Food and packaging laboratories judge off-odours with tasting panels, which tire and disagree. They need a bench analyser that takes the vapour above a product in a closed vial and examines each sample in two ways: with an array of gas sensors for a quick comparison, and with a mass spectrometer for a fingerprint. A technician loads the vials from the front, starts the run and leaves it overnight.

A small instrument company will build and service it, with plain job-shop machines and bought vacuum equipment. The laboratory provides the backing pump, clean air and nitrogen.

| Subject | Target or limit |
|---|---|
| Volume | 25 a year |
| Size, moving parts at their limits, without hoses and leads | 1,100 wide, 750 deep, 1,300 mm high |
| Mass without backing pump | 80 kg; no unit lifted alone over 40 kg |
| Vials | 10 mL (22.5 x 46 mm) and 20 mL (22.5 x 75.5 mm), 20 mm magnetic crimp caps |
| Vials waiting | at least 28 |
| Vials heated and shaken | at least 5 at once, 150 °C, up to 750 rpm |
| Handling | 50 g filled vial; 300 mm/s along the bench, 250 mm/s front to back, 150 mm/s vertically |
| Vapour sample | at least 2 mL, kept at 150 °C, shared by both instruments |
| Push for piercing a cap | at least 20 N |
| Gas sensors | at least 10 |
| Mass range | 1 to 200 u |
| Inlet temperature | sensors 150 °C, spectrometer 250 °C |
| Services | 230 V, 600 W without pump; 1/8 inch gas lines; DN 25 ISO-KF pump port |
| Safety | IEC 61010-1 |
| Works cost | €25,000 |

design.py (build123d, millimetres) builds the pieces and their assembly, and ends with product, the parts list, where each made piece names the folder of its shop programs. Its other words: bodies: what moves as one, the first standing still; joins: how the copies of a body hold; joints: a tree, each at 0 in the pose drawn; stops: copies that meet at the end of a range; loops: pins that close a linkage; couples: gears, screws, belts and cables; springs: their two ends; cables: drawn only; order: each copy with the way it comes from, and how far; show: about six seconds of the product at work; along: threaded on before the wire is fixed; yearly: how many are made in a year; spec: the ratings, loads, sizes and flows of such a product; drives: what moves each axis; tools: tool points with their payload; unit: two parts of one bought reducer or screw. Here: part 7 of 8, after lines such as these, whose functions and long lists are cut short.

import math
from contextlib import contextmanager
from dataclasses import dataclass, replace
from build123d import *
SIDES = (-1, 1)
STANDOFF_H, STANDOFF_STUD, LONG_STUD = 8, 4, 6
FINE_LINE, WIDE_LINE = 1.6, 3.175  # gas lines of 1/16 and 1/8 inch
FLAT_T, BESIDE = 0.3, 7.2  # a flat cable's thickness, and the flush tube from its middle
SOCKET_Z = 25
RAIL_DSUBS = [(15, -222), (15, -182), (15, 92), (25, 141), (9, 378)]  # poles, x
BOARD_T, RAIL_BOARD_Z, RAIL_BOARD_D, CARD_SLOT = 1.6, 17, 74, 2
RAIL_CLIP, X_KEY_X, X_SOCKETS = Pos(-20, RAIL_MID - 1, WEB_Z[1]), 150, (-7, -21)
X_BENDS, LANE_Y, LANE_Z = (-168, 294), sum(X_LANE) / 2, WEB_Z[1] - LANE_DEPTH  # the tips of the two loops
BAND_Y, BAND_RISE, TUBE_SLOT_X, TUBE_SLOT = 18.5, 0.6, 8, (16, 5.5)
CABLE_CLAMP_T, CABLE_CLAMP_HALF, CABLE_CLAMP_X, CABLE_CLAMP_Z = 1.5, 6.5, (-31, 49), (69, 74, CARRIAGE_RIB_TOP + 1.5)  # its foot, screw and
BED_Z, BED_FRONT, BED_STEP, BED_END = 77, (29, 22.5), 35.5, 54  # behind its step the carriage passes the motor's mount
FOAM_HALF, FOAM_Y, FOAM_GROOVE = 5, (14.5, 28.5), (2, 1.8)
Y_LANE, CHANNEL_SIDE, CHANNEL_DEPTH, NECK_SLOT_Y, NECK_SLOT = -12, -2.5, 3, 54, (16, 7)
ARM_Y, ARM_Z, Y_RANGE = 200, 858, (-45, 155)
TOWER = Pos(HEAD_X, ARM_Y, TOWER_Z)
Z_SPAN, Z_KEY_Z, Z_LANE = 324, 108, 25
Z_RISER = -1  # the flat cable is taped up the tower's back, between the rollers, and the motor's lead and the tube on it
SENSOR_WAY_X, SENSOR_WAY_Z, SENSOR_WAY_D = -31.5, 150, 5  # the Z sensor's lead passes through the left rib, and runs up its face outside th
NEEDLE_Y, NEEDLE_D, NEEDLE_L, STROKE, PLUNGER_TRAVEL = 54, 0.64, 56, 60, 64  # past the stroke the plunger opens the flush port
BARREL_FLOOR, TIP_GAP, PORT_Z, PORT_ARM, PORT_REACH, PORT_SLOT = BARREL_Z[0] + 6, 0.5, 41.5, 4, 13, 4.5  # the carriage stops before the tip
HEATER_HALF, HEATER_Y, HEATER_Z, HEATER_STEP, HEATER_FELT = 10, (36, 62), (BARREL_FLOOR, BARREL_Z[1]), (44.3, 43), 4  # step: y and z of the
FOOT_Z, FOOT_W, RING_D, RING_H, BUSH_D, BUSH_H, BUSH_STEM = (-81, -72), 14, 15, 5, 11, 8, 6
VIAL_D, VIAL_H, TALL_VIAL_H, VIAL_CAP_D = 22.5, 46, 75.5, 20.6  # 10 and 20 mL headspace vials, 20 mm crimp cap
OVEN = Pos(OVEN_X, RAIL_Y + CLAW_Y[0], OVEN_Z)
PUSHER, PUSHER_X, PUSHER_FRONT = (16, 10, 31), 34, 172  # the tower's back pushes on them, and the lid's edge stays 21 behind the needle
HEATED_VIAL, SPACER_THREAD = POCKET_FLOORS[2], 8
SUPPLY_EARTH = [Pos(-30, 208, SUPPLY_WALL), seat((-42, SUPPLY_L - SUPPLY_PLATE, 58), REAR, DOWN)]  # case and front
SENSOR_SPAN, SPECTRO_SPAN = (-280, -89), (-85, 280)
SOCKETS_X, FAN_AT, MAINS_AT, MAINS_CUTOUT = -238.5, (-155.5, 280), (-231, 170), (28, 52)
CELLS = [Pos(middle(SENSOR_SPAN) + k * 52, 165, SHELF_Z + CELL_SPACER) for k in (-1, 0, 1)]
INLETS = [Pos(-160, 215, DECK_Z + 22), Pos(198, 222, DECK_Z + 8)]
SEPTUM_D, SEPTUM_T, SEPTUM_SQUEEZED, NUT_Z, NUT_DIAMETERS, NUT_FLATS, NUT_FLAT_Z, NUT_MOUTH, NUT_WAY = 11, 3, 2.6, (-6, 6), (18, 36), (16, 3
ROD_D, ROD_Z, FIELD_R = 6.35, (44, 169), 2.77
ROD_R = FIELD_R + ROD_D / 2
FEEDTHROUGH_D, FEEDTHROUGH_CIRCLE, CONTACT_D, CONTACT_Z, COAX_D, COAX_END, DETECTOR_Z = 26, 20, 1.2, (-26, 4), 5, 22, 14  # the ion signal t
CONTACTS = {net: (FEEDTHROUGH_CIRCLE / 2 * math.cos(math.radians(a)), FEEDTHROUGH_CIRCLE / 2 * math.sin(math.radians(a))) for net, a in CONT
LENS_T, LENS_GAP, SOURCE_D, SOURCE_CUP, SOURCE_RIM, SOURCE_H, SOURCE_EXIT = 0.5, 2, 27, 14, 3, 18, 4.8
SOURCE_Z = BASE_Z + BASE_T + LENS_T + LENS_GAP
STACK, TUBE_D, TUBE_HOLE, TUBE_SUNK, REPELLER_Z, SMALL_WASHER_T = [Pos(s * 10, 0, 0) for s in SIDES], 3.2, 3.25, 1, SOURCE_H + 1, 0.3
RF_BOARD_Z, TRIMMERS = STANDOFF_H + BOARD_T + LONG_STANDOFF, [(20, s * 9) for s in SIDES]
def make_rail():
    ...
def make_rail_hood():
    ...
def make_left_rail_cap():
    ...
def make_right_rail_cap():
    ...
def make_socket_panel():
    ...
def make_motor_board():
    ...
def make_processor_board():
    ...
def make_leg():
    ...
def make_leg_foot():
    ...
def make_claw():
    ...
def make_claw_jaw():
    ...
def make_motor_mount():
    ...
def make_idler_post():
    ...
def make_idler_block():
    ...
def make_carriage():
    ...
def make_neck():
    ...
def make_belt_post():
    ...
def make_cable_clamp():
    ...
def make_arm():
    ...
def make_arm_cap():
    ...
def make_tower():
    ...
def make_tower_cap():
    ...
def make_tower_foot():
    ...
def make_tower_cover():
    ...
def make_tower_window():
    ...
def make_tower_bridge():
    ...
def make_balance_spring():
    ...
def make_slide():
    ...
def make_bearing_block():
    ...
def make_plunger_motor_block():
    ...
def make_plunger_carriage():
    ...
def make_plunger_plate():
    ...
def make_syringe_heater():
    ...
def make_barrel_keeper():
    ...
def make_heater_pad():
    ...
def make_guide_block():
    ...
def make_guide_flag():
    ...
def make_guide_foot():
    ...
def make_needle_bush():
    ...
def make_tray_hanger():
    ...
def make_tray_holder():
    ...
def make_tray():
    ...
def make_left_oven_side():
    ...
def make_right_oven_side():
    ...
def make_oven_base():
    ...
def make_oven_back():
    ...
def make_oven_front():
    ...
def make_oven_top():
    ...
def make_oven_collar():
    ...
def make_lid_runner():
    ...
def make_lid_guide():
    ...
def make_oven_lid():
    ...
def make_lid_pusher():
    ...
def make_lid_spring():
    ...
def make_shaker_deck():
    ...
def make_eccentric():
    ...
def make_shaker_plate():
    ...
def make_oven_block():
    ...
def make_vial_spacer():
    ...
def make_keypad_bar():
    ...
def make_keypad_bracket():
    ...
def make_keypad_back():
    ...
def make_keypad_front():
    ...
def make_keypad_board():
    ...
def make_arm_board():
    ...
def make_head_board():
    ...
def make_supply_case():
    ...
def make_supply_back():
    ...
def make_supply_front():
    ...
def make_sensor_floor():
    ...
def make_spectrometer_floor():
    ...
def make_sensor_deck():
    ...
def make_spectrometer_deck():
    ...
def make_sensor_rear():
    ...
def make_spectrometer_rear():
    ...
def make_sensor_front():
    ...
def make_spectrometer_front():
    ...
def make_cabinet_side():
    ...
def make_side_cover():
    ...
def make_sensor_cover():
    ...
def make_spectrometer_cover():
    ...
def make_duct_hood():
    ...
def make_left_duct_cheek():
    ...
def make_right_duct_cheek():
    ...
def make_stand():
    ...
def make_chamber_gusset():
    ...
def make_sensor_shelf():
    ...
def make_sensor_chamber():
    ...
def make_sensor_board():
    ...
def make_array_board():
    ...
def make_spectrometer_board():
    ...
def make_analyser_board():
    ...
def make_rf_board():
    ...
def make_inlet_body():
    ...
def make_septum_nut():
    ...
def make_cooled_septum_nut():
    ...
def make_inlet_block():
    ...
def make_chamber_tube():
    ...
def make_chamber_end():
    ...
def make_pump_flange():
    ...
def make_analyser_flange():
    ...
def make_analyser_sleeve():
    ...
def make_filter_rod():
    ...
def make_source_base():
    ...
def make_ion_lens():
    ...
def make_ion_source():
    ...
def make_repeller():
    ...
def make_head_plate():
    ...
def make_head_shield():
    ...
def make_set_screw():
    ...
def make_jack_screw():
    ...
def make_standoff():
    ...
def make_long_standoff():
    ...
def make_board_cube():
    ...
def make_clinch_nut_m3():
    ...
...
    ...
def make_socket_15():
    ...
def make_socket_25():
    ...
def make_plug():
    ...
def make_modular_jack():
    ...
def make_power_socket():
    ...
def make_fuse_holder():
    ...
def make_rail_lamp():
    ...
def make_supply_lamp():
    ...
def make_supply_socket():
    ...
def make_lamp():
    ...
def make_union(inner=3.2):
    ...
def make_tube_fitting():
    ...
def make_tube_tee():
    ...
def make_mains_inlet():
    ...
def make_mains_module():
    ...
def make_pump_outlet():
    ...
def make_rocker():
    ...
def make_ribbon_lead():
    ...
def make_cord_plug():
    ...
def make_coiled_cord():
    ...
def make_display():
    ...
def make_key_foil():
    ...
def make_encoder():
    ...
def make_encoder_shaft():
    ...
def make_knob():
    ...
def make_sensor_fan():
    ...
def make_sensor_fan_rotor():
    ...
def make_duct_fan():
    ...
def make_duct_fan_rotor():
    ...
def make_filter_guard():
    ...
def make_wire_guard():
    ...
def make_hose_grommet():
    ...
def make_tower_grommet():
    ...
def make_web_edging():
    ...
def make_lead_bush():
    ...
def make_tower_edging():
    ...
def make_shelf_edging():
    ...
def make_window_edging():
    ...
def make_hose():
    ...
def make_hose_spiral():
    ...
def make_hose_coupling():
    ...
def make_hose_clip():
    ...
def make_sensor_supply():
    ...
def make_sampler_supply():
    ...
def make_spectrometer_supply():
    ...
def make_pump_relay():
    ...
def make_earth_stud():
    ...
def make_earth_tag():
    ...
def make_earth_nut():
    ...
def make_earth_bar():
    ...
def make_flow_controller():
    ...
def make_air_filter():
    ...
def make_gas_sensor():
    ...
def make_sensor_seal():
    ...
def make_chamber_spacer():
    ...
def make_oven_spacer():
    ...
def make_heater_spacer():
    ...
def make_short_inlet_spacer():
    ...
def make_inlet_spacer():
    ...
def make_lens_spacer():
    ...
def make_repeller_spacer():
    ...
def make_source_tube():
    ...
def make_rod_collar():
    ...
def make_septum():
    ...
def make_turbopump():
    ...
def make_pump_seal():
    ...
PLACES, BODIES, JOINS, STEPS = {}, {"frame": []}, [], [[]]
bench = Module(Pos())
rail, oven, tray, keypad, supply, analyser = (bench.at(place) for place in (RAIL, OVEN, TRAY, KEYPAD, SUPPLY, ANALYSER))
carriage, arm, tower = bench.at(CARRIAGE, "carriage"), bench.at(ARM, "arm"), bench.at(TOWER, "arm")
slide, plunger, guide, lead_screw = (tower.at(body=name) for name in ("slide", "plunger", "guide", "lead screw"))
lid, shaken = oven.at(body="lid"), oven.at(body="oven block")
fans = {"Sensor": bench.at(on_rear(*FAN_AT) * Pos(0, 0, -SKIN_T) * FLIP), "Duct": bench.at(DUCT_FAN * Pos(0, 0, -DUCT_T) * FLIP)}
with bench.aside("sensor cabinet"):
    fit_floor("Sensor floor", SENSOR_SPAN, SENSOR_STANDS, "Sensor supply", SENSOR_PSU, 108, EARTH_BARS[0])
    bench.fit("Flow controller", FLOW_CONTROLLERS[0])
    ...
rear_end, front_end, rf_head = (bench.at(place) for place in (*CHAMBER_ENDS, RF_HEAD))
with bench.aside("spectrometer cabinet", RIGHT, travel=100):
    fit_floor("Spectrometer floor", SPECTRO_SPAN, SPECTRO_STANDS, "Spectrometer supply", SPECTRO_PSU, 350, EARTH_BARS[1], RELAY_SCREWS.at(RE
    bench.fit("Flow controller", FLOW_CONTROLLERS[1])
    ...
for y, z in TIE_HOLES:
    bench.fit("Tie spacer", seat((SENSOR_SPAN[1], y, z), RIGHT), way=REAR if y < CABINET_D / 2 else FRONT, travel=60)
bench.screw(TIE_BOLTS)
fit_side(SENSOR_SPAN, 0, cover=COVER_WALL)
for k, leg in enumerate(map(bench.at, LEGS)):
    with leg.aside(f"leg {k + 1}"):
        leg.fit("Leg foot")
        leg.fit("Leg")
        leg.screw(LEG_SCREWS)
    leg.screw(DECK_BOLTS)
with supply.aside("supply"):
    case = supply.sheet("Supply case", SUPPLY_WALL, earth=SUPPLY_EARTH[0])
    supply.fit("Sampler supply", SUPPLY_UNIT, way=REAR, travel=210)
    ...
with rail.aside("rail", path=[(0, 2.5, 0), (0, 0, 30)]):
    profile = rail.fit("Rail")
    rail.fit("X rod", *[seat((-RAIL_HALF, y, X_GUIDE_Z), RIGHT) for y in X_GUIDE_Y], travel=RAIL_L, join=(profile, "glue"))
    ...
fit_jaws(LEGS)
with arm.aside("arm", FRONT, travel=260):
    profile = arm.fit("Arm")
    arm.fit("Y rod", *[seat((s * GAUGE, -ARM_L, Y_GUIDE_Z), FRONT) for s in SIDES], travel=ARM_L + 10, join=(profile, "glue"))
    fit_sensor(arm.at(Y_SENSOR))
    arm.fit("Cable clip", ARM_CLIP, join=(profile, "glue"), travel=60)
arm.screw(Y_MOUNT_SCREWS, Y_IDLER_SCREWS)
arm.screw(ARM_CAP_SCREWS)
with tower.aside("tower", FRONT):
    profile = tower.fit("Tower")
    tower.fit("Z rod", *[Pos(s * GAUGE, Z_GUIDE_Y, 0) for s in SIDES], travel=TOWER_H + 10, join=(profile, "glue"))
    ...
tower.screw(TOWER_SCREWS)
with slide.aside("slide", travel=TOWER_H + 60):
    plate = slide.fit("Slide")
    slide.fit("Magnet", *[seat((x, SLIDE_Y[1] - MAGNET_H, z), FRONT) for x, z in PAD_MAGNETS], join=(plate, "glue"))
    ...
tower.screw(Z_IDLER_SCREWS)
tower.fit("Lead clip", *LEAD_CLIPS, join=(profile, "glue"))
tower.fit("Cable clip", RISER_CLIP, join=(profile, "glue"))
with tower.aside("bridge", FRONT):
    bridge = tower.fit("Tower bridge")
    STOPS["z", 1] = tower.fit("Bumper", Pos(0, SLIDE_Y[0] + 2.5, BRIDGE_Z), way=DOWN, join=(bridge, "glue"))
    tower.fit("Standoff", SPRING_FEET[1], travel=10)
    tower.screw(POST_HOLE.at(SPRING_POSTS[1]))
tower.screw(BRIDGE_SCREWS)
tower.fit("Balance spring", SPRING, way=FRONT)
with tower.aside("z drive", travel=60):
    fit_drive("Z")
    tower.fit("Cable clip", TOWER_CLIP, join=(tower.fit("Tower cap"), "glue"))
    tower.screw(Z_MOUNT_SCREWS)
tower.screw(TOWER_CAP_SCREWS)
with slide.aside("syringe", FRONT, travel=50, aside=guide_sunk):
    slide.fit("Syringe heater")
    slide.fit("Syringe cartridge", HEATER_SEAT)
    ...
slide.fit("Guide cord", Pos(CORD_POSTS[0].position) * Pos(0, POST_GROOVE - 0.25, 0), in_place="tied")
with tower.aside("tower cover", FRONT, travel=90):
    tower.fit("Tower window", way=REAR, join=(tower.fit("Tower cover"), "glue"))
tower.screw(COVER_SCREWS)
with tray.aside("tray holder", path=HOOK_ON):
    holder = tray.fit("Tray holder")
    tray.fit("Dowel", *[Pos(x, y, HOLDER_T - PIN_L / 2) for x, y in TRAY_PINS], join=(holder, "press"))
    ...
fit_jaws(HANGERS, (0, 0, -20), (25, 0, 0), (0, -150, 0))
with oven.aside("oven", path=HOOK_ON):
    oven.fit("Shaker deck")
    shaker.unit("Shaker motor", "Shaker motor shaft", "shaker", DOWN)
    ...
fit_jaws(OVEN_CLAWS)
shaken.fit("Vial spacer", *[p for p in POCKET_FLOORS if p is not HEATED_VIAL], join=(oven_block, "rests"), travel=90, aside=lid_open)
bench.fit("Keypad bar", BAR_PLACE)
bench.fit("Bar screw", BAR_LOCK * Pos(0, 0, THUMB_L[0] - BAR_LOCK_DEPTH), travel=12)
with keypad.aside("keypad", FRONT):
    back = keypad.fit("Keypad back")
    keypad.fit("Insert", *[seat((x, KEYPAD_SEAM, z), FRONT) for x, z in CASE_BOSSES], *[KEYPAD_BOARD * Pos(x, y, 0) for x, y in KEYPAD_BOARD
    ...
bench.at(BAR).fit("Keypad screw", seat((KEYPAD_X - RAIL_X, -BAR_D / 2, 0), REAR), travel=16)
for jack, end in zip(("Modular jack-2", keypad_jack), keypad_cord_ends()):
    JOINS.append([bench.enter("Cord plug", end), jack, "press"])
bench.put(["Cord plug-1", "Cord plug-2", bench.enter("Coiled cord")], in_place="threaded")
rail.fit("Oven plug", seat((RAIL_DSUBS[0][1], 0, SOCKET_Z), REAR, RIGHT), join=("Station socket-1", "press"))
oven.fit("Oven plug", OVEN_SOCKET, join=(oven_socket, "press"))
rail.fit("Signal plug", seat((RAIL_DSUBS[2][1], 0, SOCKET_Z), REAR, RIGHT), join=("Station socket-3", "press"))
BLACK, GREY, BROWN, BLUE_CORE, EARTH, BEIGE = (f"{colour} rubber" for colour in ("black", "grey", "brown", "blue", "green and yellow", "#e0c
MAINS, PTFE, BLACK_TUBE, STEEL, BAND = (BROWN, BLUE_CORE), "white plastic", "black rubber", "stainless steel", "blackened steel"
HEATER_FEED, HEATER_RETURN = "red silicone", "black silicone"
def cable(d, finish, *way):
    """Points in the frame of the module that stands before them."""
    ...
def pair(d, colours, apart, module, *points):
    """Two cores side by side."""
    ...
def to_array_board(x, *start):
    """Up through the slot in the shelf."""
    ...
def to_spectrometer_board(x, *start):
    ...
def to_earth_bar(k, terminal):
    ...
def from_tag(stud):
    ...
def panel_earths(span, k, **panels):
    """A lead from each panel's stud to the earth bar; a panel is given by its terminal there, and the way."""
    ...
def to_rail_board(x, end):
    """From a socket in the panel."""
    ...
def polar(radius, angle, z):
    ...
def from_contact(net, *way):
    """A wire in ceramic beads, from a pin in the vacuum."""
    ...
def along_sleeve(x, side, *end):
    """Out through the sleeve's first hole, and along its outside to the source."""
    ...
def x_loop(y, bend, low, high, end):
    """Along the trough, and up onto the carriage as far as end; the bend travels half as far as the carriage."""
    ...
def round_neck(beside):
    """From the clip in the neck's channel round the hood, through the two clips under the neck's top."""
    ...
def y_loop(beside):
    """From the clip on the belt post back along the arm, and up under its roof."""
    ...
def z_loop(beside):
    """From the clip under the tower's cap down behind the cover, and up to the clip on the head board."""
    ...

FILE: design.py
# Supply rails
#   230 V: three cords, unplugged here. Sampler: inlet, two-pole switch with 2 A breaker, 36 V supply. Sensor cabinet: inlet with switch and
#     T 2 A fuse, 24 V supply. Spectrometer: inlet, 10 A breaker, then 24 V supply and the relay of the fore pump's outlet.
#     Each inlet's earth goes to a stud of its own, and on from there to the supply and to a stud on every panel of its cabinet.
#   36 V 4.3 A, sampler supply: by its M12 lead (unplugged here) to the rail's power socket and T 4 A fuse; on the motor board a 1 A fuse for the syringe
#     heater's line, and 2 A each for the oven and the second station. The processor board makes 5 V for itself and the keypad; the motor board 24 V for the
#     home sensors and the flush valve, and 5 V for logic and encoders. The keypad's stop key holds its controller in reset: the heaters drop, and every
#     bridge shorts its motor and brakes it.
#   24 V 4.5 A, sensor supply: array board, which makes 5 V for each chamber's sensors.
#   24 V 14.6 A, spectrometer supply: turbopump directly; behind a T 6.3 A fuse the spectrometer board, the analyser board (filament, 75 V for the ion
#     source, 80 V for the repeller, 2 kV for the multiplier) and the RF board (the rods' RF and DC).
# Loads
#   X, Y, Z and plunger motors with encoders: one bridge each on the motor board, limited to 1.14, 0.57, 0.67 and 0.6 A; the shaker's stepper: two
#     bridges, 0.99 A. X by its own lead; Y and Z by the X flat cable and the arm board; the plunger on by the Z flat cable and the head board; the shaker
#     by the oven cable. The axes have no holding brakes: springs balance the slide and are too weak to move the arm.
#   X, Y, Z, needle guide and shaker sensors: inputs of the motor board, by the same ways. The plunger finds its zero on its carriage's lower stop; the
#     shaker's sensor parks it.
#   Syringe heater 25 W, oven heater 50 W (behind its cut-out) and flush valve 2 W: switches on the motor board. Inlet heaters 40 W and transfer line 15 W
#     (behind their cut-outs), chamber heaters 10 W, fans, flow controllers and lamps: switches on the array and spectrometer boards. Gauge and relay:
#     spectrometer board.
# A servo's lead has six cores, two for the motor and four for its encoder; the stepper's has four, a sensor's three.
# The flat cables are 13 wide, with 12 conductors of 1 A at a pitch of 1. From the motor board to the arm board two lie on each other, one for power and one for
#   signals, with their contacts on opposite sides at their two ends; each has its own 12-way socket on both boards, one behind the other. They change lane by
#   fixed 45 degree folds: two on the rail's web, one on the neck's toe, and in the Z cable two under the tower's cap.
# The oven is regulated by the thermocouple in its block, through the oven cable.
# The flush tube is soft FKM, 1.6 x 0.5, which takes the loops' bends.
CABLES = [
    # the sampler's supply
    *pair(2.5, MAINS, (4, 0, 0), supply, (7, 207, 48), (7, 195, 48), (24, 150, 39), (26, 128, 39), (26, 122, 50)),
    *pair(2.5, MAINS, (4, 0, 0), supply, (26, 112, 50), (28, 104, 39), (38, 62, 42), (38, 44, 32), (38, 44, 18)),
    cable(2.5, EARTH, supply, (-4, 207, 52), (-4, 200, 49), (-3, 200, 30), (-3, 206, 9), (-13, 208, 4)),
    cable(2.5, EARTH, supply, (-17, 208, 6), (-17, 206, 20), (-17, 197, 42), (-10, 170, 48), (12, 70, 46), (20, 44, 34), (20, 44, 18)),
    cable(2.5, EARTH, *from_tag(supply.at(SUPPLY_EARTH[1])), supply, (-31, 203, 21), (-22, 207, 15), (-21, 208, 6)),
    *[cable(3, BLACK, supply, (x, 44, 18), (x, 43, 30), ((x + end) / 2, 28, 33), (end, 18, z + 1), (end, 12, z)) for x, end, z in ((-10, 0, 23), (4, 30, 23), (-26, -32, 18))],
    # rail
    cable(3, GREY, rail, (28, 48, 17), (28, 48, 24), (45, 48, 33), (180, 48, 33), (195, 48, 24), (195, 48, 17)),
    cable(3, BLACK, rail, (29, 60, 17), (30, 59, 27), (48, 53, 38), (80, 45, 39), (330, 45, 39), (352, 40, 35), (363.5, 40, 35)),
    cable(2.5, BLACK, rail, (-339, 48, 54), (-334, 48.4, 52.4), (-325, 49.4, 50.4), (-25, 49.4, 50.4), (-11, 49.4, 51.9), (10, 49, 51.9), (20, 45, 52), (24.5, 42, 47), (24.5, 41, 39), (20, 31, 34), (8, 26, 29), (5, 25.5, 17)),
    *pair(1.2, (HEATER_FEED, HEATER_RETURN), (2, 0, 0), rail, (100, 61, 28.5), (98, 54, 27), (60, 28, 28), (36, 20, 25), (33, 19.5, 17)),
    *[cable(2.5, GREY, *to_rail_board(x, end)) for (_, x), end in zip(RAIL_DSUBS[:4], (-142, -142, 205, 205))],
    cable(2.5, GREY, rail, (378, 8, 25), (377, 14, 26), (362, 22, 30), (350, 30, 25), (350, 30, 17)),
    # the two X flat cables: up through the web, along the trough, and by the carriage, the neck and the belt post to the arm board
    cable(FLAT_T, BLACK, rail, (X_SOCKETS[0] + 4, 39, 17.9), (1, 39, 18.4), (5, 39, 19.8)),
    cable(FLAT_T, BLACK, rail, (X_SOCKETS[1] + 4, 39, 17.9), (-14, 39, 18.8), (-10, 39, 20.4), (0, 39, 20.2), (5, 39, 20.1)),
    cable(2 * FLAT_T, BLACK, rail, (5, 39, 20), (13, 39, 25), (18, 39, 35), (15.5, 39, 46), (8, 39, 51.5), (-2, 39, 52), (-10, 39, 51.3), (-15, 39, 50.7), (-25, 39, 50.7), (-33, 39, 49.8), (-36, 38, 49.7), (-37, 35, 49.7),
          (-37, 30, 49.5), (-37, 25.5, 48.2), (-38, 22.5, 47.8), (-41, LANE_Y, 47.6), (-50, LANE_Y, 47.4), *x_loop(LANE_Y, X_BENDS[0], LANE_Z + 0.4, BED_Z + FLAT_T, CABLE_CLAMP_X[0] + FOAM_HALF),
          (-16, LANE_Y, 77.3), (-13, 20.5, 77.4), (Y_LANE, 17.5, 77.8), *round_neck(0), (Y_LANE, 50, 95.6), (Y_LANE, 53, 98.5), (Y_LANE, 53.5, 104), (Y_LANE, 53.5, 131), *y_loop(0),
          (Y_LANE, -30, 55), (Y_LANE, -19, 53.8), (Y_LANE, -13.5, 50.5)),
    cable(FLAT_T, BLACK, arm, (Y_LANE, -13.5, 50.4), (Y_LANE, -11.2, 47.5), (Y_LANE, -10.5, 44.5)),
    cable(FLAT_T, BLACK, arm, (Y_LANE, -13.8, 50.4), (Y_LANE, -13, 46), (Y_LANE, -13, 37), (Y_LANE, -11.2, 32.5), (Y_LANE, -10.5, 29.5)),
    # arm and tower
    cable(3, BLACK, arm, (-27.5, -9.6, 33), (-27.5, -22, 33.5), (-30, -70, 35.5), (-30, -255, 35.5), (-30, -274.5, 35.5)),
    cable(2.5, BLACK, arm, (3.5, -9.6, 27), (3, -17, 26), (-5, -23, 23.5), (-22, -25, 21), (-30.5, -33, 17), (-31, -46, 16)),
    cable(3, BLACK, tower, (-14, -5, 142), (-8, -5, 141), (-3.5, -3, 140.5), (-2.5, 3, 141), (-2, 7, 146), (-2, 7.4, 156), (-2, 7.4, 170), (-2, 5.6, 190), (-2, 5.6, 355), (-2, 8.4, 372), (-3, 8.4, 385), (-12, 10, 399), (-20, 17.25, 402)),
    cable(2.5, BLACK, tower, (-26.5, -5, SENSOR_WAY_Z), (-30, -4.5, SENSOR_WAY_Z), *[(SENSOR_WAY_X, y, z) for y, z in ((0, SENSOR_WAY_Z), (13, SENSOR_WAY_Z), (16.5, 150.3), (18.6, 154), (18.5, 160), (18.3, 181), (18.3, 329), (19.5, 342), (20, 351))]),
    cable(FLAT_T, GREY, tower, *[(Z_RISER, y, z) for y, z in ((-7.1, 153), (-6.6, 157), (-4, 160.6), (1, 162.3), (4.5, 164.6), (5.1, 168), (4.5, 172), (3.4, 180), (3.4, 190), (3.4, 355), (4.2, 372), (4.2, 385), (5, 398), (9, 409), (15, 415.5), (24, 418), (42, 418.4), (47.5, 421), (51, 422.3))],
          (0, 53.5, 422.5), (3, 54.5, 422.5), (21, 54.5, 422.5), (24, 55.5, 422.5), (Z_LANE, 58, 422.4), *z_loop(0), (Z_LANE, 57.6, 183), (Z_LANE, 56.6, 187)),
    # injection head
    cable(3, BLACK, slide, (0, 56.6, 200), (0, 63, 203), (0, 62, 222), (0, 48, 233), (0, 38, 231), (0, 36, 224)),
    *pair(1.2, (HEATER_FEED, HEATER_RETURN), (2, 0, 2.4), slide, (0, 56.6, 180), (2, 61.5, 178), (11, 61, 160), (13, 50, 135), (13, 48, 75), (16.5, 46.5, 52), (17.5, 45.5, 24), (17.5, 44.3, 14.5), (14.5, 44, 10.4), (HEATER_HALF, 44, 10)),
    cable(2.5, BLACK, slide, (10, 56.6, 180), (10, 64, 178), (12.5, 66, 160), (14, 68, 90), (15.8, 68, 60), (15.8, 68, -10), (16.3, 68, -18), (19, 68, -21)),
    # flush gas: inlet, valve, on its band in the rail, and then beside the flat cables to the syringe's side port
    cable(FINE_LINE, STEEL, rail, (385, 66, 28.5), (383, 58, 30), (370, 60, 36), (340, 70, 38), (150, 70, 38), (132, 71, 29), (123, 71, 28.5)),
    cable(BAND_RISE, BAND, rail, (-6, BAND_Y, 47.4), (2, BAND_Y, 47.8), (14, BAND_Y, 49), (24, BAND_Y, 49.1), *x_loop(BAND_Y, X_BENDS[1], LANE_Z + 2.1, BED_Z + BAND_RISE / 2, CABLE_CLAMP_X[1] - CABLE_CLAMP_HALF)),
    cable(FINE_LINE, BLACK_TUBE, rail, (77, 71, 28.5), (65, 70, 30), (40, 64, 39), (-25, 58, 40), (-48, 40, 41), (-38, 24, 43.1), (-25, 23, 43.3), (-15, 23, 43.3), (-7, 22.6, 43.4), (1, 19.6, 43.8), (7, BAND_Y, 45.8), (12, BAND_Y, 47.6),
          (17, BAND_Y, 47.95), *x_loop(BAND_Y, X_BENDS[1] + 1.1, LANE_Z + 0.95, BED_Z + 1.45, CABLE_CLAMP_X[1] - CABLE_CLAMP_HALF), (34, BAND_Y, 78.9), (24, 19, 80.5), (12, 21, 80.5), (1, 22, 80.5), (-3.6, 20, 80.4), (-4.8, 17, 78.9),
          *round_neck(BESIDE), (-6, 51, 95.3), (-8, 55, 99), (-8, 55.4, 106), (-8, 55.4, 122), (-5.6, 55.4, 131), *y_loop(BESIDE), (2, -40, 54.8), (8.5, -16, 54),
          tower, (10, -7, 169), (11, -3.8, 163), (11, -3.8, 150), (6.5, -4, 143), (3, -1.5, 141.5), (2.5, 3, 142), (2, 6.4, 147), (2, 6.6, 156), (2, 6.6, 170), (2, 4.7, 190), (2, 4.7, 355), (3, 4.7, 366),
          *[(Z_RISER + BESIDE, y, z) for y, z in ((4.7, 373), (4.7, 385), (5.2, 398), (9, 409), (15, 415.5), (24, 418), (42, 418.4))], (10, 50, 419.8), (20, 52, 420.4), (29.5, 54.5, 421), *z_loop(BESIDE),
          (30, 62, 184), (18, 68, 186), (2, 71, 160), (-2, 73, 60), (0, 74, 48), (0, 72, 42.5), (0, 67, PORT_Z)),
    # oven
    cable(5, BEIGE, rail, (RAIL_DSUBS[0][1], -34, SOCKET_Z), bench, (-271, 14, 770), (-274, -10, 742), (-283, -14, 690), (-275, -2, 635), (-246, 10, 593), (-222, 10, 617), (-219, 14, 655), oven, (31, -35.5, 89)),
    cable(3, BLACK, oven, (31, 6.5, 80), (31, 18, 80), (22, 45, 30), (14, 90, 9), (0, 128, 8), (0, 141.3, 8)),
    cable(2.5, BLACK, oven, (31, 6.5, 86), (30, 18, 86), (8, 36, 45), (0, 50, 30), (0, 60, 29)),
    cable(1.5, HEATER_RETURN, oven, (31, 6.5, 98), (31, 18, 98), (24, 70, 60), shaken, (14, 112, 43), (14, 130, 39), (14, 158, 39), (14, 164, 46)),
    cable(1.5, HEATER_FEED, oven, (31, 6.5, 94), (31, 18, 94), (26, 70, 84), shaken, (17.5, 104, 80), (17.5, 114.5, 80)),
    cable(1.5, HEATER_FEED, shaken, (7.5, 114.5, 80), (7.5, 106, 77), (9, 108, 50), (11, 122, 39), (11, 158, 39), (11, 164, 46)),
    cable(1.5, GREY, oven, (31, 6.5, 90), (30, 18, 90), (-4, 66, 62), shaken, (-12.5, 108, 44), (-12.5, 130, 39), (-12.5, 156, 38), (-12.5, 162, 38.8), (-12.5, 164, 42)),
    # keypad
    cable(4, GREY, keypad, (39, 15, -75), (39, 21, -75), (36, 26, -66), (28, 22, -52), (28, 12.6, -50)),
    cable(1, GREY, keypad, (-25, 12.6, -14), (-25, 16, -11), (-25, 15, 5), (-25, 17, 12), (-25, 21.9, 14)),
    cable(1, GREY, keypad, (0, 12.6, -14), (0, 20, -12), (0, 28, -8), (0, 34, -8)),
    # start and ready signals, to the acquisition computer
    *[cable(3.5, GREY, rail, (RAIL_DSUBS[2][1] + k, -34, SOCKET_Z), bench, (48 + k, 20, 768), *[(x + k, y, z) for x, y, z in ((63, 10, 737), (96, -10, 676), (147, -60, 615), (189, -120, 560), (208, -140, 490), (234, -90, 354), (269, -70, 194), (290, -110, 129), (298, -190, 78), (292, -290, 40), (289, -345, 2))]) for k in (-1.8, 1.8)],
    # sensor cabinet
    *pair(2.5, MAINS, (4, 0, 0), bench, (-238, 18, 178), (-240, 34, 176), (-266, 75, 150), (-254, 165, 102), (-255, 194, 55), (-255, 194, 33)),
    cable(2.5, EARTH, bench, (-226, 18, 160), (-224, 32, 156), (-180, 44, 100), (-184, 48, 25), (-198, 48, 19)),
    cable(2.5, EARTH, bench, (-203, 48, 21), (-204, 52, 40), (-208, 72, 62), (-211, 120, 62), *to_earth_bar(0, 4)),
    cable(2.5, EARTH, bench, (-242, 194, 33), (-242, 193, 50), (-241, 165, 62), *to_earth_bar(0, 0)),
    *panel_earths(SENSOR_SPAN, 0, rear=(7, (-191, 70, 88), (-191, 120, 68)), front=(6, (-195, 370, 85), (-197, 160, 70)), left=(1, (-242, 142, 72)), right=(3, (-112, 128, 84), (-200, 124, 76)),
                  deck=(5, (-200, 445, 220), (-204, 400, 115), (-205, 350, 98), (-205, 160, 76))),
    cable(5, BLACK, *to_array_board(-202.5, (-190, 194, 33), (-190, 196, 60), (-202, 232, 200))),

    *[cable(4, GREY, bench, (x, 208, 443.6), (x, 210, 452), (x, 240, 456), (x, 275, 430), (x, 277, 409.6)) for x in (CELLS[0].position.X, CELLS[1].position.X)],
    *[cable(3, BLACK, *to_array_board(x, (SOCKETS_X, y, z), (SOCKETS_X + 2, y + 12, z), (x / 2 - 106, 70, 250 + (z - 230) / 2), (x + 2, 170, 330))) for x, y, z in ((-233.5, 14, 377.5), (-226.5, 14, 353), (-219.5, 8, 318), (-212.5, 8, 281), (-192.5, 8, 239))],
    cable(3, BLACK, *to_array_board(-146, (-146, 26.5, 241), (-146, 40, 241), (-146, 170, 310))),
    cable(3, BLACK, *to_array_board(-136, (-130, 290, 127), (-130, 288, 150), (-135, 245, 290))),
    *[cable(1.2, colour, bench, (x + 15.8, 205, 422 + 4 * s), (x + 17, 220, 423 + 3 * s), (x + 15 + 2 * s, 262, 432), (x + 13 + 3 * s, 276, 424), (x + 13 + 3 * s, 278, 409.6))
      for x in (CELLS[0].position.X, CELLS[1].position.X) for colour, s in zip((HEATER_FEED, HEATER_RETURN), SIDES)],
    cable(1.5, HEATER_RETURN, bench, (-143.5, 215, 498), (-143, 217, 486), (-132, 250, 445), (-130, 277, 425), (-130, 277, 409.6)),
    cable(1.5, HEATER_FEED, bench, (-160, 178, 517), (-158, 168, 517), (-126, 175, 490), (-124, 260, 440), (-124, 277, 425), (-124, 277, 409.6)),
    cable(1.5, HEATER_FEED, bench, (-160, 178, 507), (-160, 170, 504), (-151, 185, 488), (-146.5, 210, 488), (-146.5, 215, 498)),
    # its gas way: air inlet, trap, flow controller, septum inlet, both chambers, vent
    cable(WIDE_LINE, PTFE, bench, (-236, -14, 77), (-238, -24, 74), (-258, -26, 45), (-288, -18, 10), (-342, -35, 1.5)),
    cable(WIDE_LINE, PTFE, bench, (-236, 14, 77), (-232, 30, 77), (-170, 72, 72), (-137, 106, 36), (-135, 124, 30)),
    cable(WIDE_LINE, PTFE, bench, (-135, 216, 30), (-132.5, 226, 30), (-130, 236, 30)),
    cable(FINE_LINE, STEEL, bench, (-130, 344, 30), (-126, 356, 36), (-108, 335, 140), (-126, 238, 370), (-126, 238, 425), (-150, 160, 500), (-192, 160, 535), (-192, 162, 553), (-192, 200, 557), (-188, 214, 555), (-177.5, 215, 555)),
    cable(FINE_LINE, STEEL, bench, (-160, 215, 471), (-160, 218, 458), (-170, 240, 426), (-183, 234, 419), (-184.5, 224, 419)),
    cable(FINE_LINE, STEEL, bench, (-184.5, 106, 419), (-188, 96, 419), (-210, 90, 419), (-233, 96, 419), (-236.5, 106, 419)),
    cable(FINE_LINE, STEEL, bench, (-236.5, 224, 419), (-237, 233, 418), (-238, 238, 400), (-225, 190, 200), (-202, 70, 85), (-202, 30, 77), (-202, 14, 77)),
    # spectrometer cabinet
    *pair(3, MAINS, (0, 0, 5), bench, (208, 18, 54), (212, 38, 56), (262, 80, 70), (264, 380, 70), (232, 422, 67), (230, 440, 67)),
    cable(2.5, EARTH, bench, (198, 18, 56), (200, 30, 54), (226, 44, 36), (227, 48, 23), (217, 48, 19)),
    cable(2.5, EARTH, bench, (212, 48, 21), (211, 54, 42), (210, 100, 62), (209.5, 220, 62), *to_earth_bar(1, 2)),
    cable(2.5, EARTH, bench, (139, 104, 33), (139, 104, 50), (154, 112, 82), (186, 220, 90), *to_earth_bar(1, 0)),
    *panel_earths(SPECTRO_SPAN, 1, rear=(3, (215, 70, 86), (216, 215, 75)), front=(4, (218, 400, 90), (223, 265, 72)), deck=(5, (226, 440, 300), (230, 290, 100)), right=(7, (258, 190, 82), (247, 228, 65)),
                  left=(6, (-20, 180, 85), (150, 222, 98), (228, 232, 84))),
    *pair(3, MAINS, (5, 0, 0), bench, (230, 440, 54), (228, 420, 58), (200, 290, 95), (150, 140, 75), (139, 120, 52), (139, 120, 33)),
    cable(3, BLUE_CORE, bench, (143, 112, 33), (146, 110, 55), (176, 48, 100), (168, 14, 102), (144, 11, 88), (141, 11, 65.8)),
    cable(3, BROWN, bench, (139, 134, 33), (142, 134, 50), (160, 136, 60), (178, 140, 52), (178, 140, 40)),
    cable(3, BROWN, bench, (178, 118, 40), (178, 116, 56), (184, 50, 92), (172, 14, 94), (150, 11, 82), (147, 11, 65.8)),
    cable(2.5, EARTH, bench, (160, 12, 65.8), (166, 20, 74), (186, 26, 80), (202, 70, 84), (203, 215, 80), *to_earth_bar(1, 1)),
    cable(5, BLACK, bench, (139, 180, 33), (140, 180, 70), (152, 170, 200), (152, 170, 228)),
    cable(5, BLACK, *to_spectrometer_board(177, (139, 195, 33), (142, 197, 55), (175, 240, 80))),
    cable(3, BLACK, *to_spectrometer_board(187, (196, 140, 40), (196, 144, 54), (192, 240, 68))),
    cable(3, GREY, *to_spectrometer_board(194, (175, 157, 260), (190, 160, 256), (198, 270, 130))),
    cable(4, GREY, *to_spectrometer_board(202, (122, -6, 421), (122, 10, 421), (128, 18, 412), (160, 17, 390), (195, 60, 330), (206, 270, 130))),
    cable(3, BLACK, *to_spectrometer_board(210, (140, -73, 384), (140, -45, 392), (142, 0, 399), (170, 18, 394), (203, 60, 335), (214, 270, 130))),
    cable(1.5, HEATER_RETURN, *to_spectrometer_board(222.5, (214.5, 222, 484), (214.5, 222, 456), (215.5, 226, 440), (225, 285, 130))),
    cable(1.5, HEATER_FEED, *to_spectrometer_board(219.5, (198, 185, 503), (200, 175, 502), (226, 185, 440), (222, 285, 130))),
    cable(1.5, HEATER_FEED, bench, (198, 185, 493), (198, 177, 490), (205, 186, 455), (210, 205, 445), (211.5, 220, 450), (211.5, 222, 460), (211.5, 222, 484)),
    cable(1.5, HEATER_FEED, bench, (196, 185, 493), (195, 176, 489), (189, 187, 454), (188, 208, 446), (190, 220, 447), (195.5, 222, 450)),
    cable(1.5, HEATER_RETURN, *to_spectrometer_board(225.5, (200.5, 222, 450), (208, 225, 444), (228, 285, 130))),
    cable(3, BLACK, *to_spectrometer_board(230, (235, 140, 127), (235, 145, 142), (231, 260, 120))),
    *[cable(3, BLACK, bench, (251, y, z), (252, y + 14, z), (256, 200, 140 + z / 4), (240, end - 12, 50), (240, end, 26.6)) for y, z, end in ((14, 324, 335), (8, 273, 348), (8, 233, 361), (0, 98, 374))],
    cable(4, BLACK, bench, (100, 384, 450), (102, 404, 446), (125, 412, 390), (130, 396, 60), (130, 396, 26.6)),
    # in the RF head: the link between its boards, and the flying leads of rods and multiplier
    cable(2.5, GREY, rf_head, (43, -14, 9.6), (43, -14, 17), (50.5, -14, 24), (51, -14, 36), (47, -14, 43), (43, -14, 39), (43, -14, RF_BOARD_Z + BOARD_T)),
    *[cable(2, PTFE, rf_head, (*CONTACTS[net], STANDOFF_H), (*CONTACTS[net], RF_BOARD_Z)) for net in ("ROD_A", "ROD_B")],
    cable(2.5, HEATER_FEED, rf_head, (*CONTACTS["MULTIPLIER"], STANDOFF_H), (*CONTACTS["MULTIPLIER"], 16), (-16, 0, 24.5), (-27, 0, 26), (-33, 0, 22.3)),
    # in the vacuum: both pairs of rods, multiplier, ion source, repeller and filament
    *[from_contact(net, polar(10, a + 30, 15), polar(12.5, a + 20, 28), polar(12.5, a + 10, 41), polar(11, a, 46), polar(ROD_R + ROD_D / 2, a, 47)) for net, a in (("ROD_A", 90), ("ROD_B", 180))],
    *[cable(0.8, "copper", analyser, polar(ROD_R + ROD_D / 2, a, z), *[polar(12, a - turn, z) for turn in range(15, 180, 30)], polar(ROD_R + ROD_D / 2, a - 180, z)) for a, z in ((90, 51), (180, 55))],
    from_contact("MULTIPLIER", (10, 0, 16), (9, 0, 26), (9, 0, 32)),
    from_contact("GND", polar(8, 72, 11), polar(5.5, 72, DETECTOR_Z)),
    from_contact("SOURCE", *along_sleeve(-2, 1, (16, 182.5), (SOURCE_D / 2 - 0.2, SOURCE_Z + 1.5))),
    from_contact("REPELLER", polar(6, 160, 10), polar(6, 110, 11), polar(8.5, 90, 16), *along_sleeve(2, 1, (15, 196), (SOURCE_CUP / 2, SOURCE_Z + REPELLER_Z + LENS_T / 2))),
    *[from_contact(net, *along_sleeve(x, -1, (16.5, 185), (13, SOURCE_Z + SOURCE_RIM + 1.5))) for net, x in (("FILAMENT", -3), ("RETURN", 3))],
    # its gas way: carrier gas, flow controller, septum inlet and tee. From there a heated capillary, 0.075 x 230, lets 0.3 mL a minute into the ion source,
    # and the rest goes to the vent; an open split without a valve
    cable(WIDE_LINE, STEEL, bench, (178, 14, 140), (182, 30, 136), (236, 52, 60), (235, 64, 32), (235, 76, 30)),
    cable(FINE_LINE, STEEL, bench, (235, 184, 30), (233, 198, 36), (215, 205, 300), (162, 210, 430), (157, 214, 470), (157, 219, 525), (165, 222, 539), (180.5, 222, 541)),
    cable(4, HEATER_FEED, bench, (198, 222, 452), (196, 224, 438), (176, 238, 430), (158, 246, 450), (156.5, 246, 470), (156, 246, 505), (140, 241, 530), (112, 236, 532), (101, 233.5, 523), (100, 233.5, 511)),
    cable(0.4, STEEL, bench, (100, 233.5, 496), (100, 233.5, 456)),
    cable(FINE_LINE, STEEL, bench, (198, 211, 461), (198, 202, 460), (198, 194, 455), (198, 186, 436), (192, 130, 300), (150, 70, 160), (137, 36, 142), (137, 14, 140)),
]

# One run: the oven shakes the vial and parks; the tower pushes the lid back, the syringe takes the headspace, and injects half into each instrument.
# Then the plunger rises past the flush port, and clean gas sweeps barrel and needle.
IN_OVEN, SEPTA = (OVEN * HEATED_VIAL * Pos(0, 0, TALL_VIAL_H + 1)).position, [(inlet * Pos(0, 0, NUT_Z[1])).position for inlet in INLETS]
TOOL = (TOWER * Pos(0, NEEDLE_Y, FOOT_Z[0] - RING_H)).position
AT_PUSHERS = (OVEN * Pos(0, PUSHER_FRONT, 0)).position.Y - ARM_Y  # where the Y axis meets the lid
PAST_PUSHERS, CRUISE, DIP, WIPE = AT_PUSHERS + 8, 120, 28, 15


def over(spot, off=0):
    return {"x": spot.X - TOOL.X + off, "y": spot.Y - TOOL.Y + off}


def with_lid(move):
    return {**move, "oven lid": move["y"] - AT_PUSHERS}


def pierce(spot, stroke):
    """Set the needle guide down, push the needle through the septum, move the plunger and draw the needle."""
    touch = spot.Z - TOOL.Z
    return [({"z": touch}, 0.4), ({"z": touch - DIP, "needle guide": DIP}, 0.25), ({"plunger": stroke}, 0.6), ({"z": touch, "needle guide": 0}, 0.2)]


RISE = ({"z": CRUISE}, 0.3)
SHOW = [{"move": move, "seconds": seconds} for move, seconds in (
    ({"z": CRUISE, "y": PAST_PUSHERS, "shaker": 1080}, 0.5), ({"x": over(IN_OVEN)["x"], "shaker": 2160}, 0.7), ({"y": AT_PUSHERS}, 0.1), (with_lid(over(IN_OVEN)), 0.4),
    *pierce(IN_OVEN, STROKE), (with_lid(over(IN_OVEN, WIPE)), 0.2), RISE, (with_lid({"y": AT_PUSHERS}), 0.3),  # the magnet slides off the cap, and the spring shuts the lid
    ({"x": over(SEPTA[0])["x"], "y": PAST_PUSHERS}, 0.3), (over(SEPTA[0]), 0.3), *pierce(SEPTA[0], STROKE / 2), RISE, (over(SEPTA[1]), 0.7), *pierce(SEPTA[1], 0), RISE,
    ({"x": 0, "y": 0, "plunger": PLUNGER_TRAVEL, "sensor fan": 1440, "duct fan": 1440}, 0.6), ({"plunger": 0}, 0.4))]


def copies(name, piece):
    return [place * piece for place in PLACES[name]]


if __name__ == "__main__":
    assembly = Compound(children=[
        *copies("Rail", make_rail()),  # Rail
        *copies("Rail hood", make_rail_hood()),  # Rail hood
        *copies("Left rail cap", make_left_rail_cap()),  # Left rail cap
        *copies("Right rail cap", make_right_rail_cap()),  # Right rail cap
        *copies("Socket panel", make_socket_panel()),  # Socket panel
        *copies("Motor board", make_motor_board()),  # Motor board
        *copies("Processor board", make_processor_board()),  # Processor board
        *copies("Leg", make_leg()),  # Leg
        *copies("Leg foot", make_leg_foot()),  # Leg foot
        *copies("Claw", make_claw()),  # Claw
        *copies("Claw jaw", make_claw_jaw()),  # Claw jaw
        *copies("Motor mount", make_motor_mount()),  # Motor mount
        *copies("Idler post", make_idler_post()),  # Idler post
        *copies("Idler block", make_idler_block()),  # Idler block
        *copies("Carriage", make_carriage()),  # Carriage
        *copies("Neck", make_neck()),  # Neck
        *copies("Belt post", make_belt_post()),  # Belt post
        *copies("Cable clamp", make_cable_clamp()),  # Cable clamp
        *copies("Arm", make_arm()),  # Arm
        *copies("Arm cap", make_arm_cap()),  # Arm cap
        *copies("Tower", make_tower()),  # Tower
        *copies("Tower cap", make_tower_cap()),  # Tower cap
        *copies("Tower foot", make_tower_foot()),  # Tower foot
        *copies("Tower cover", make_tower_cover()),  # Tower cover
        *copies("Tower window", make_tower_window()),  # Tower window
        *copies("Tower bridge", make_tower_bridge()),  # Tower bridge
        *copies("Balance spring", make_balance_spring()),  # Balance spring
        *copies("Slide", make_slide()),  # Slide
        *copies("Bearing block", make_bearing_block()),  # Bearing block
        *copies("Plunger motor block", make_plunger_motor_block()),  # Plunger motor block
        *copies("Plunger carriage", make_plunger_carriage()),  # Plunger carriage
        *copies("Plunger plate", make_plunger_plate()),  # Plunger plate
        *copies("Syringe heater", make_syringe_heater()),  # Syringe heater
        *copies("Barrel keeper", make_barrel_keeper()),  # Barrel keeper
        *copies("Heater pad", make_heater_pad()),  # Heater pad
        *copies("Guide block", make_guide_block()),  # Guide block
        *copies("Guide foot", make_guide_foot()),  # Guide foot
        *copies("Guide flag", make_guide_flag()),  # Guide flag
        *copies("Needle bush", make_needle_bush()),  # Needle bush
        *copies("Tray hanger", make_tray_hanger()),  # Tray hanger
        *copies("Tray holder", make_tray_holder()),  # Tray holder
        *copies("Tray", make_tray()),  # Tray
        *copies("Left oven side", make_left_oven_side()),  # Left oven side
        *copies("Right oven side", make_right_oven_side()),  # Right oven side
        *copies("Oven base", make_oven_base()),  # Oven base
        *copies("Oven back", make_oven_back()),  # Oven back
        *copies("Oven front", make_oven_front()),  # Oven front
        *copies("Oven top", make_oven_top()),  # Oven top
        *copies("Lid runner", make_lid_runner()),  # Lid runner
        *copies("Oven lid", make_oven_lid()),  # Oven lid
        *copies("Lid pusher", make_lid_pusher()),  # Lid pusher
        *copies("Shaker deck", make_shaker_deck()),  # Shaker deck
        *copies("Eccentric", make_eccentric()),  # Eccentric
        *copies("Shaker plate", make_shaker_plate()),  # Shaker plate
        *copies("Oven block", make_oven_block()),  # Oven block
        *copies("Keypad bar", make_keypad_bar()),  # Keypad bar
        *copies("Keypad bracket", make_keypad_bracket()),  # Keypad bracket
        *copies("Keypad back", make_keypad_back()),  # Keypad back
        *copies("Keypad front", make_keypad_front()),  # Keypad front
        *copies("Keypad board", make_keypad_board()),  # Keypad board
        *copies("Arm board", make_arm_board()),  # Arm board
        *copies("Head board", make_head_board()),  # Head board
        *copies("Supply case", make_supply_case()),  # Supply case
        *copies("Supply back", make_supply_back()),  # Supply back
        *copies("Supply front", make_supply_front()),  # Supply front
        *copies("Sensor floor", make_sensor_floor()),  # Sensor floor
        *copies("Spectrometer floor", make_spectrometer_floor()),  # Spectrometer floor
        *copies("Sensor deck", make_sensor_deck()),  # Sensor deck
        *copies("Spectrometer deck", make_spectrometer_deck()),  # Spectrometer deck
        *copies("Sensor rear", make_sensor_rear()),  # Sensor rear
        *copies("Spectrometer rear", make_spectrometer_rear()),  # Spectrometer rear
        *copies("Sensor front", make_sensor_front()),  # Sensor front
        *copies("Spectrometer front", make_spectrometer_front()),  # Spectrometer front
        *copies("Cabinet side", make_cabinet_side()),  # Cabinet side
        *copies("Side cover", make_side_cover()),  # Side cover
        *copies("Sensor cover", make_sensor_cover()),  # Sensor cover
        *copies("Spectrometer cover", make_spectrometer_cover()),  # Spectrometer cover
        *copies("Duct hood", make_duct_hood()),  # Duct hood
        *copies("Left duct cheek", make_left_duct_cheek()),  # Left duct cheek
        *copies("Right duct cheek", make_right_duct_cheek()),  # Right duct cheek
        *copies("Stand", make_stand()),  # Stand
        *copies("Chamber gusset", make_chamber_gusset()),  # Chamber gusset
        *copies("Sensor shelf", make_sensor_shelf()),  # Sensor shelf
        *copies("Sensor chamber", make_sensor_chamber()),  # Sensor chamber
        *copies("Sensor board", make_sensor_board()),  # Sensor board
        *copies("Array board", make_array_board()),  # Array board
        *copies("Spectrometer board", make_spectrometer_board()),  # Spectrometer board
        *copies("Analyser board", make_analyser_board()),  # Analyser board
        *copies("Inlet body", make_inlet_body()),  # Inlet body
        *copies("Septum nut", make_septum_nut()),  # Septum nut
        *copies("Cooled septum nut", make_cooled_septum_nut()),  # Cooled septum nut
        *copies("Inlet block", make_inlet_block()),  # Inlet block
        *copies("Chamber tube", make_chamber_tube()),  # Chamber tube
        *copies("Chamber end", make_chamber_end()),  # Chamber end
        *copies("Pump flange", make_pump_flange()),  # Pump flange
        *copies("Analyser flange", make_analyser_flange()),  # Analyser flange
        *copies("Analyser sleeve", make_analyser_sleeve()),  # Analyser sleeve
        *copies("Filter rod", make_filter_rod()),  # Filter rod
        *copies("Source base", make_source_base()),  # Source base
        *copies("Ion lens", make_ion_lens()),  # Ion lens
        *copies("Ion source", make_ion_source()),  # Ion source
        *copies("Head plate", make_head_plate()),  # Head plate
        *copies("Head shield", make_head_shield()),  # Head shield
        *copies("RF board", make_rf_board()),  # RF board
        *copies("Repeller", make_repeller()),  # Repeller
        *copies("Oven collar", make_oven_collar()),  # Oven collar
        *copies("Lid guide", make_lid_guide()),  # Lid guide
        *copies("Lid spring", make_lid_spring()),  # Lid spring
        *copies("Vial spacer", make_vial_spacer()),  # Vial spacer
        *copies("Set screw", make_set_screw()),  # Set screw
        *copies("Jack screw", make_jack_screw()),  # Jack screw
        *copies("Standoff", make_standoff()),  # Standoff
        *copies("Long standoff", make_long_standoff()),  # Long standoff
        *copies("Board cube", make_board_cube()),  # Board cube
        *copies("Clinch nut M3", make_clinch_nut_m3()),  # Clinch nut M3
        *copies("Clinch nut M4", make_clinch_nut_m4()),  # Clinch nut M4
        *copies("Clinch nut M5", make_clinch_nut_m5()),  # Clinch nut M5
        *copies("Nut M3", make_nut_m3()),  # Nut M3
        *copies("Nut M4", make_nut_m4()),  # Nut M4
        *copies("Nut M8", make_nut_m8()),  # Nut M8
        *copies("Nut M10", make_nut_m10()),  # Nut M10
        *copies("Nut M12", make_nut_m12()),  # Nut M12
        *copies("Large washer", make_large_washer()),  # Large washer
        *copies("Small washer", make_small_washer()),  # Small washer
        *copies("Disc spring", make_disc_spring()),  # Disc spring
        *copies("Tie spacer", make_tie_spacer()),  # Tie spacer
        *copies("Cable clip", make_cable_clip()),  # Cable clip
        *copies("Clamp pad", make_clamp_pad()),  # Clamp pad
        *copies("Lead clip", make_lead_clip()),  # Lead clip
        *copies("Insert", make_insert()),  # Insert
        *copies("Dowel", make_dowel()),  # Dowel
        *copies("Magnet", make_magnet()),  # Magnet
        *copies("Bumper", make_bumper()),  # Bumper
        *copies("Cabinet foot", make_cabinet_foot()),  # Cabinet foot
        *copies("Shoulder screw", make_shoulder_screw()),  # Shoulder screw
        *copies("Torque pin", make_torque_pin()),  # Torque pin
        *copies("Bar screw", make_bar_screw()),  # Bar screw
        *copies("Keypad screw", make_keypad_screw()),  # Keypad screw
        *copies("Guide screw", make_guide_screw()),  # Guide screw
        *copies("Spring post", make_spring_post()),  # Spring post
        *copies("Guide cord", make_guide_cord()),  # Guide cord
        *copies("X rod", make_x_rod()),  # X rod
        *copies("Y rod", make_y_rod()),  # Y rod
        *copies("Z rod", make_z_rod()),  # Z rod
        *copies("Plunger rod", make_plunger_rod()),  # Plunger rod
        *copies("Short guide rod", make_short_guide_rod()),  # Short guide rod
        *copies("Long guide rod", make_long_guide_rod()),  # Long guide rod
        *copies("Shaft collar", make_shaft_collar()),  # Shaft collar
        *copies("Roller", make_roller()),  # Roller
        *copies("Fixed roller", make_fixed_roller()),  # Fixed roller
        *copies("X motor", make_x_motor()),  # X motor
        *copies("Y motor", make_short_motor()),  # Y motor
        *copies("Z motor", make_short_motor()),  # Z motor
        *copies("Shaker motor", make_shaker_motor()),  # Shaker motor
        *copies("X motor shaft", make_motor_shaft()),  # X motor shaft
        *copies("Y motor shaft", make_motor_shaft()),  # Y motor shaft
        *copies("Z motor shaft", make_motor_shaft()),  # Z motor shaft
        *copies("Shaker motor shaft", make_shaker_motor_shaft()),  # Shaker motor shaft
        *copies("Plunger motor", make_plunger_motor()),  # Plunger motor
        *copies("Plunger motor shaft", make_plunger_motor_shaft()),  # Plunger motor shaft
        *copies("Pulley", make_pulley()),  # Pulley
        *copies("Idler", make_idler()),  # Idler
        *copies("Idler sleeve", make_idler_sleeve()),  # Idler sleeve
        *copies("X belt", make_x_belt()),  # X belt
        *copies("Y belt", make_y_belt()),  # Y belt
        *copies("Z belt", make_z_belt()),  # Z belt
        *copies("Belt clamp", make_belt_clamp()),  # Belt clamp
        *copies("Home sensor", make_home_sensor()),  # Home sensor
        *copies("Guide sensor", make_home_sensor()),  # Guide sensor
        *copies("Sensor spacer", make_sensor_spacer()),  # Sensor spacer
        *copies("Lead screw", make_lead_screw()),  # Lead screw
        *copies("Lead nut", make_lead_nut()),  # Lead nut
        *copies("Coupling", make_coupling()),  # Coupling
        *copies("Short set screw", make_short_set_screw()),  # Short set screw
        *copies("Screw bearing inner", make_screw_bearing_inner()),  # Screw bearing inner
        *copies("Screw bearing outer", make_screw_bearing_outer()),  # Screw bearing outer
        *copies("Crank bearing inner", make_crank_bearing_inner()),  # Crank bearing inner
        *copies("Crank bearing outer", make_crank_bearing_outer()),  # Crank bearing outer
        *copies("Rubber mount", make_rubber_mount()),  # Rubber mount
        *copies("Mount cap", make_mount_cap()),  # Mount cap
        *copies("Oven jacket", make_oven_jacket()),  # Oven jacket
        *copies("Syringe jacket", make_syringe_jacket()),  # Syringe jacket
        *copies("Inlet jacket", make_inlet_jacket()),  # Inlet jacket
        *copies("Inlet jacket lid", make_inlet_jacket_lid()),  # Inlet jacket lid
        *copies("Lid liner", make_lid_liner()),  # Lid liner
        *copies("Flush valve", make_flush_valve()),  # Flush valve
        *copies("Syringe", make_syringe()),  # Syringe
        *copies("Plunger", make_plunger()),  # Plunger
        *copies("Vial magnet", make_vial_magnet()),  # Vial magnet
        *copies("Vial", make_vial()),  # Vial
        *copies("Vial cap", make_vial_cap()),  # Vial cap
        *copies("Tall vial", make_tall_vial()),  # Tall vial
        *copies("Tall vial cap", make_tall_vial_cap()),  # Tall vial cap
        *copies("Chamber heater", make_chamber_heater()),  # Chamber heater
        *copies("Syringe cartridge", make_cartridge()),  # Syringe cartridge
        *copies("Oven cartridge", make_cartridge()),  # Oven cartridge
        *copies("Oven thermocouple", make_oven_thermocouple()),  # Oven thermocouple
        *copies("Inlet cartridge", make_cartridge()),  # Inlet cartridge
        *copies("Oven cutout", make_cutout()),  # Oven cutout
        *copies("Inlet cutout", make_cutout()),  # Inlet cutout
        *copies("Socket 9", make_socket_9()),  # Socket 9
        *copies("Serial socket", make_socket_9()),  # Serial socket
        *copies("Socket 15", make_socket_15()),  # Socket 15
        *copies("Station socket", make_socket_15()),  # Station socket
        *copies("Socket 25", make_socket_25()),  # Socket 25
        *copies("Oven plug", make_plug()),  # Oven plug
        *copies("Signal plug", make_plug()),  # Signal plug
        *copies("Modular jack", make_modular_jack()),  # Modular jack
        *copies("Power socket", make_power_socket()),  # Power socket
        *copies("Fuse holder", make_fuse_holder()),  # Fuse holder
        *copies("Rail lamp", make_rail_lamp()),  # Rail lamp
        *copies("Supply lamp", make_supply_lamp()),  # Supply lamp
        *copies("Supply socket", make_supply_socket()),  # Supply socket
        *copies("Red lamp", make_lamp()),  # Red lamp
        *copies("Green lamp", make_lamp()),  # Green lamp
        *copies("Gas union", make_union()),  # Gas union
        *copies("Reducing union", make_union(FINE_LINE)),  # Reducing union
        *copies("Air union", make_union()),  # Air union
        *copies("Vent union", make_union(FINE_LINE)),  # Vent union
        *copies("Tube fitting", make_tube_fitting()),  # Tube fitting
        *copies("Tube tee", make_tube_tee()),  # Tube tee
        *copies("Mains inlet", make_mains_inlet()),  # Mains inlet
        *copies("Mains module", make_mains_module()),  # Mains module
        *copies("Pump outlet", make_pump_outlet()),  # Pump outlet
        *copies("Supply switch", make_rocker()),  # Supply switch
        *copies("Main breaker", make_rocker()),  # Main breaker
        *copies("Ribbon lead", make_ribbon_lead()),  # Ribbon lead
        *copies("Cord plug", make_cord_plug()),  # Cord plug
        *copies("Coiled cord", make_coiled_cord()),  # Coiled cord
        *copies("Display", make_display()),  # Display
        *copies("Key foil", make_key_foil()),  # Key foil
        *copies("Encoder", make_encoder()),  # Encoder
        *copies("Encoder shaft", make_encoder_shaft()),  # Encoder shaft
        *copies("Knob", make_knob()),  # Knob
        *copies("Sensor fan", make_sensor_fan()),  # Sensor fan
        *copies("Sensor fan rotor", make_sensor_fan_rotor()),  # Sensor fan rotor
        *copies("Duct fan", make_duct_fan()),  # Duct fan
        *copies("Duct fan rotor", make_duct_fan_rotor()),  # Duct fan rotor
        *copies("Filter guard", make_filter_guard()),  # Filter guard
        *copies("Wire guard", make_wire_guard()),  # Wire guard
        *copies("Guard post", make_guard_post()),  # Guard post
        *copies("Hose grommet", make_hose_grommet()),  # Hose grommet
        *copies("Tower grommet", make_tower_grommet()),  # Tower grommet
        *copies("Tower edging", make_tower_edging()),  # Tower edging
        *copies("Lead bush", make_lead_bush()),  # Lead bush
        *copies("Web edging", make_web_edging()),  # Web edging
        *copies("Shelf edging", make_shelf_edging()),  # Shelf edging
        *copies("Window edging", make_window_edging()),  # Window edging
        *copies("Hose", make_hose()),  # Hose
        *copies("Hose spiral", make_hose_spiral()),  # Hose spiral
        *copies("Hose coupling", make_hose_coupling()),  # Hose coupling
        *copies("Hose clip", make_hose_clip()),  # Hose clip
        *copies("Sensor supply", make_sensor_supply()),  # Sensor supply
        *copies("Sampler supply", make_sampler_supply()),  # Sampler supply
        *copies("Spectrometer supply", make_spectrometer_supply()),  # Spectrometer supply
        *copies("Pump relay", make_pump_relay()),  # Pump relay
        *copies("Earth stud", make_earth_stud()),  # Earth stud
        *copies("Earth tag", make_earth_tag()),  # Earth tag
        *copies("Earth nut", make_earth_nut()),  # Earth nut
        *copies("Earth bar", make_earth_bar()),  # Earth bar
        *copies("Flow controller", make_flow_controller()),  # Flow controller
        *copies("Air filter", make_air_filter()),  # Air filter
        *copies("Gas sensor", make_gas_sensor()),  # Gas sensor
        *copies("Sensor seal", make_sensor_seal()),  # Sensor seal
        *copies("Chamber spacer", make_chamber_spacer()),  # Chamber spacer
        *copies("Oven spacer", make_oven_spacer()),  # Oven spacer
        *copies("Heater spacer", make_heater_spacer()),  # Heater spacer
        *copies("Short inlet spacer", make_short_inlet_spacer()),  # Short inlet spacer
        *copies("Inlet spacer", make_inlet_spacer()),  # Inlet spacer
        *copies("Lens spacer", make_lens_spacer()),  # Lens spacer
        *copies("Repeller spacer", make_repeller_spacer()),  # Repeller spacer
        *copies("Source tube", make_source_tube()),  # Source tube
        *copies("Rod collar", make_rod_collar()),  # Rod collar
        *copies("Septum", make_septum()),  # Septum
        *copies("Turbopump", make_turbopump()),  # Turbopump
        *copies("Pump seal", make_pump_seal()),  # Pump seal
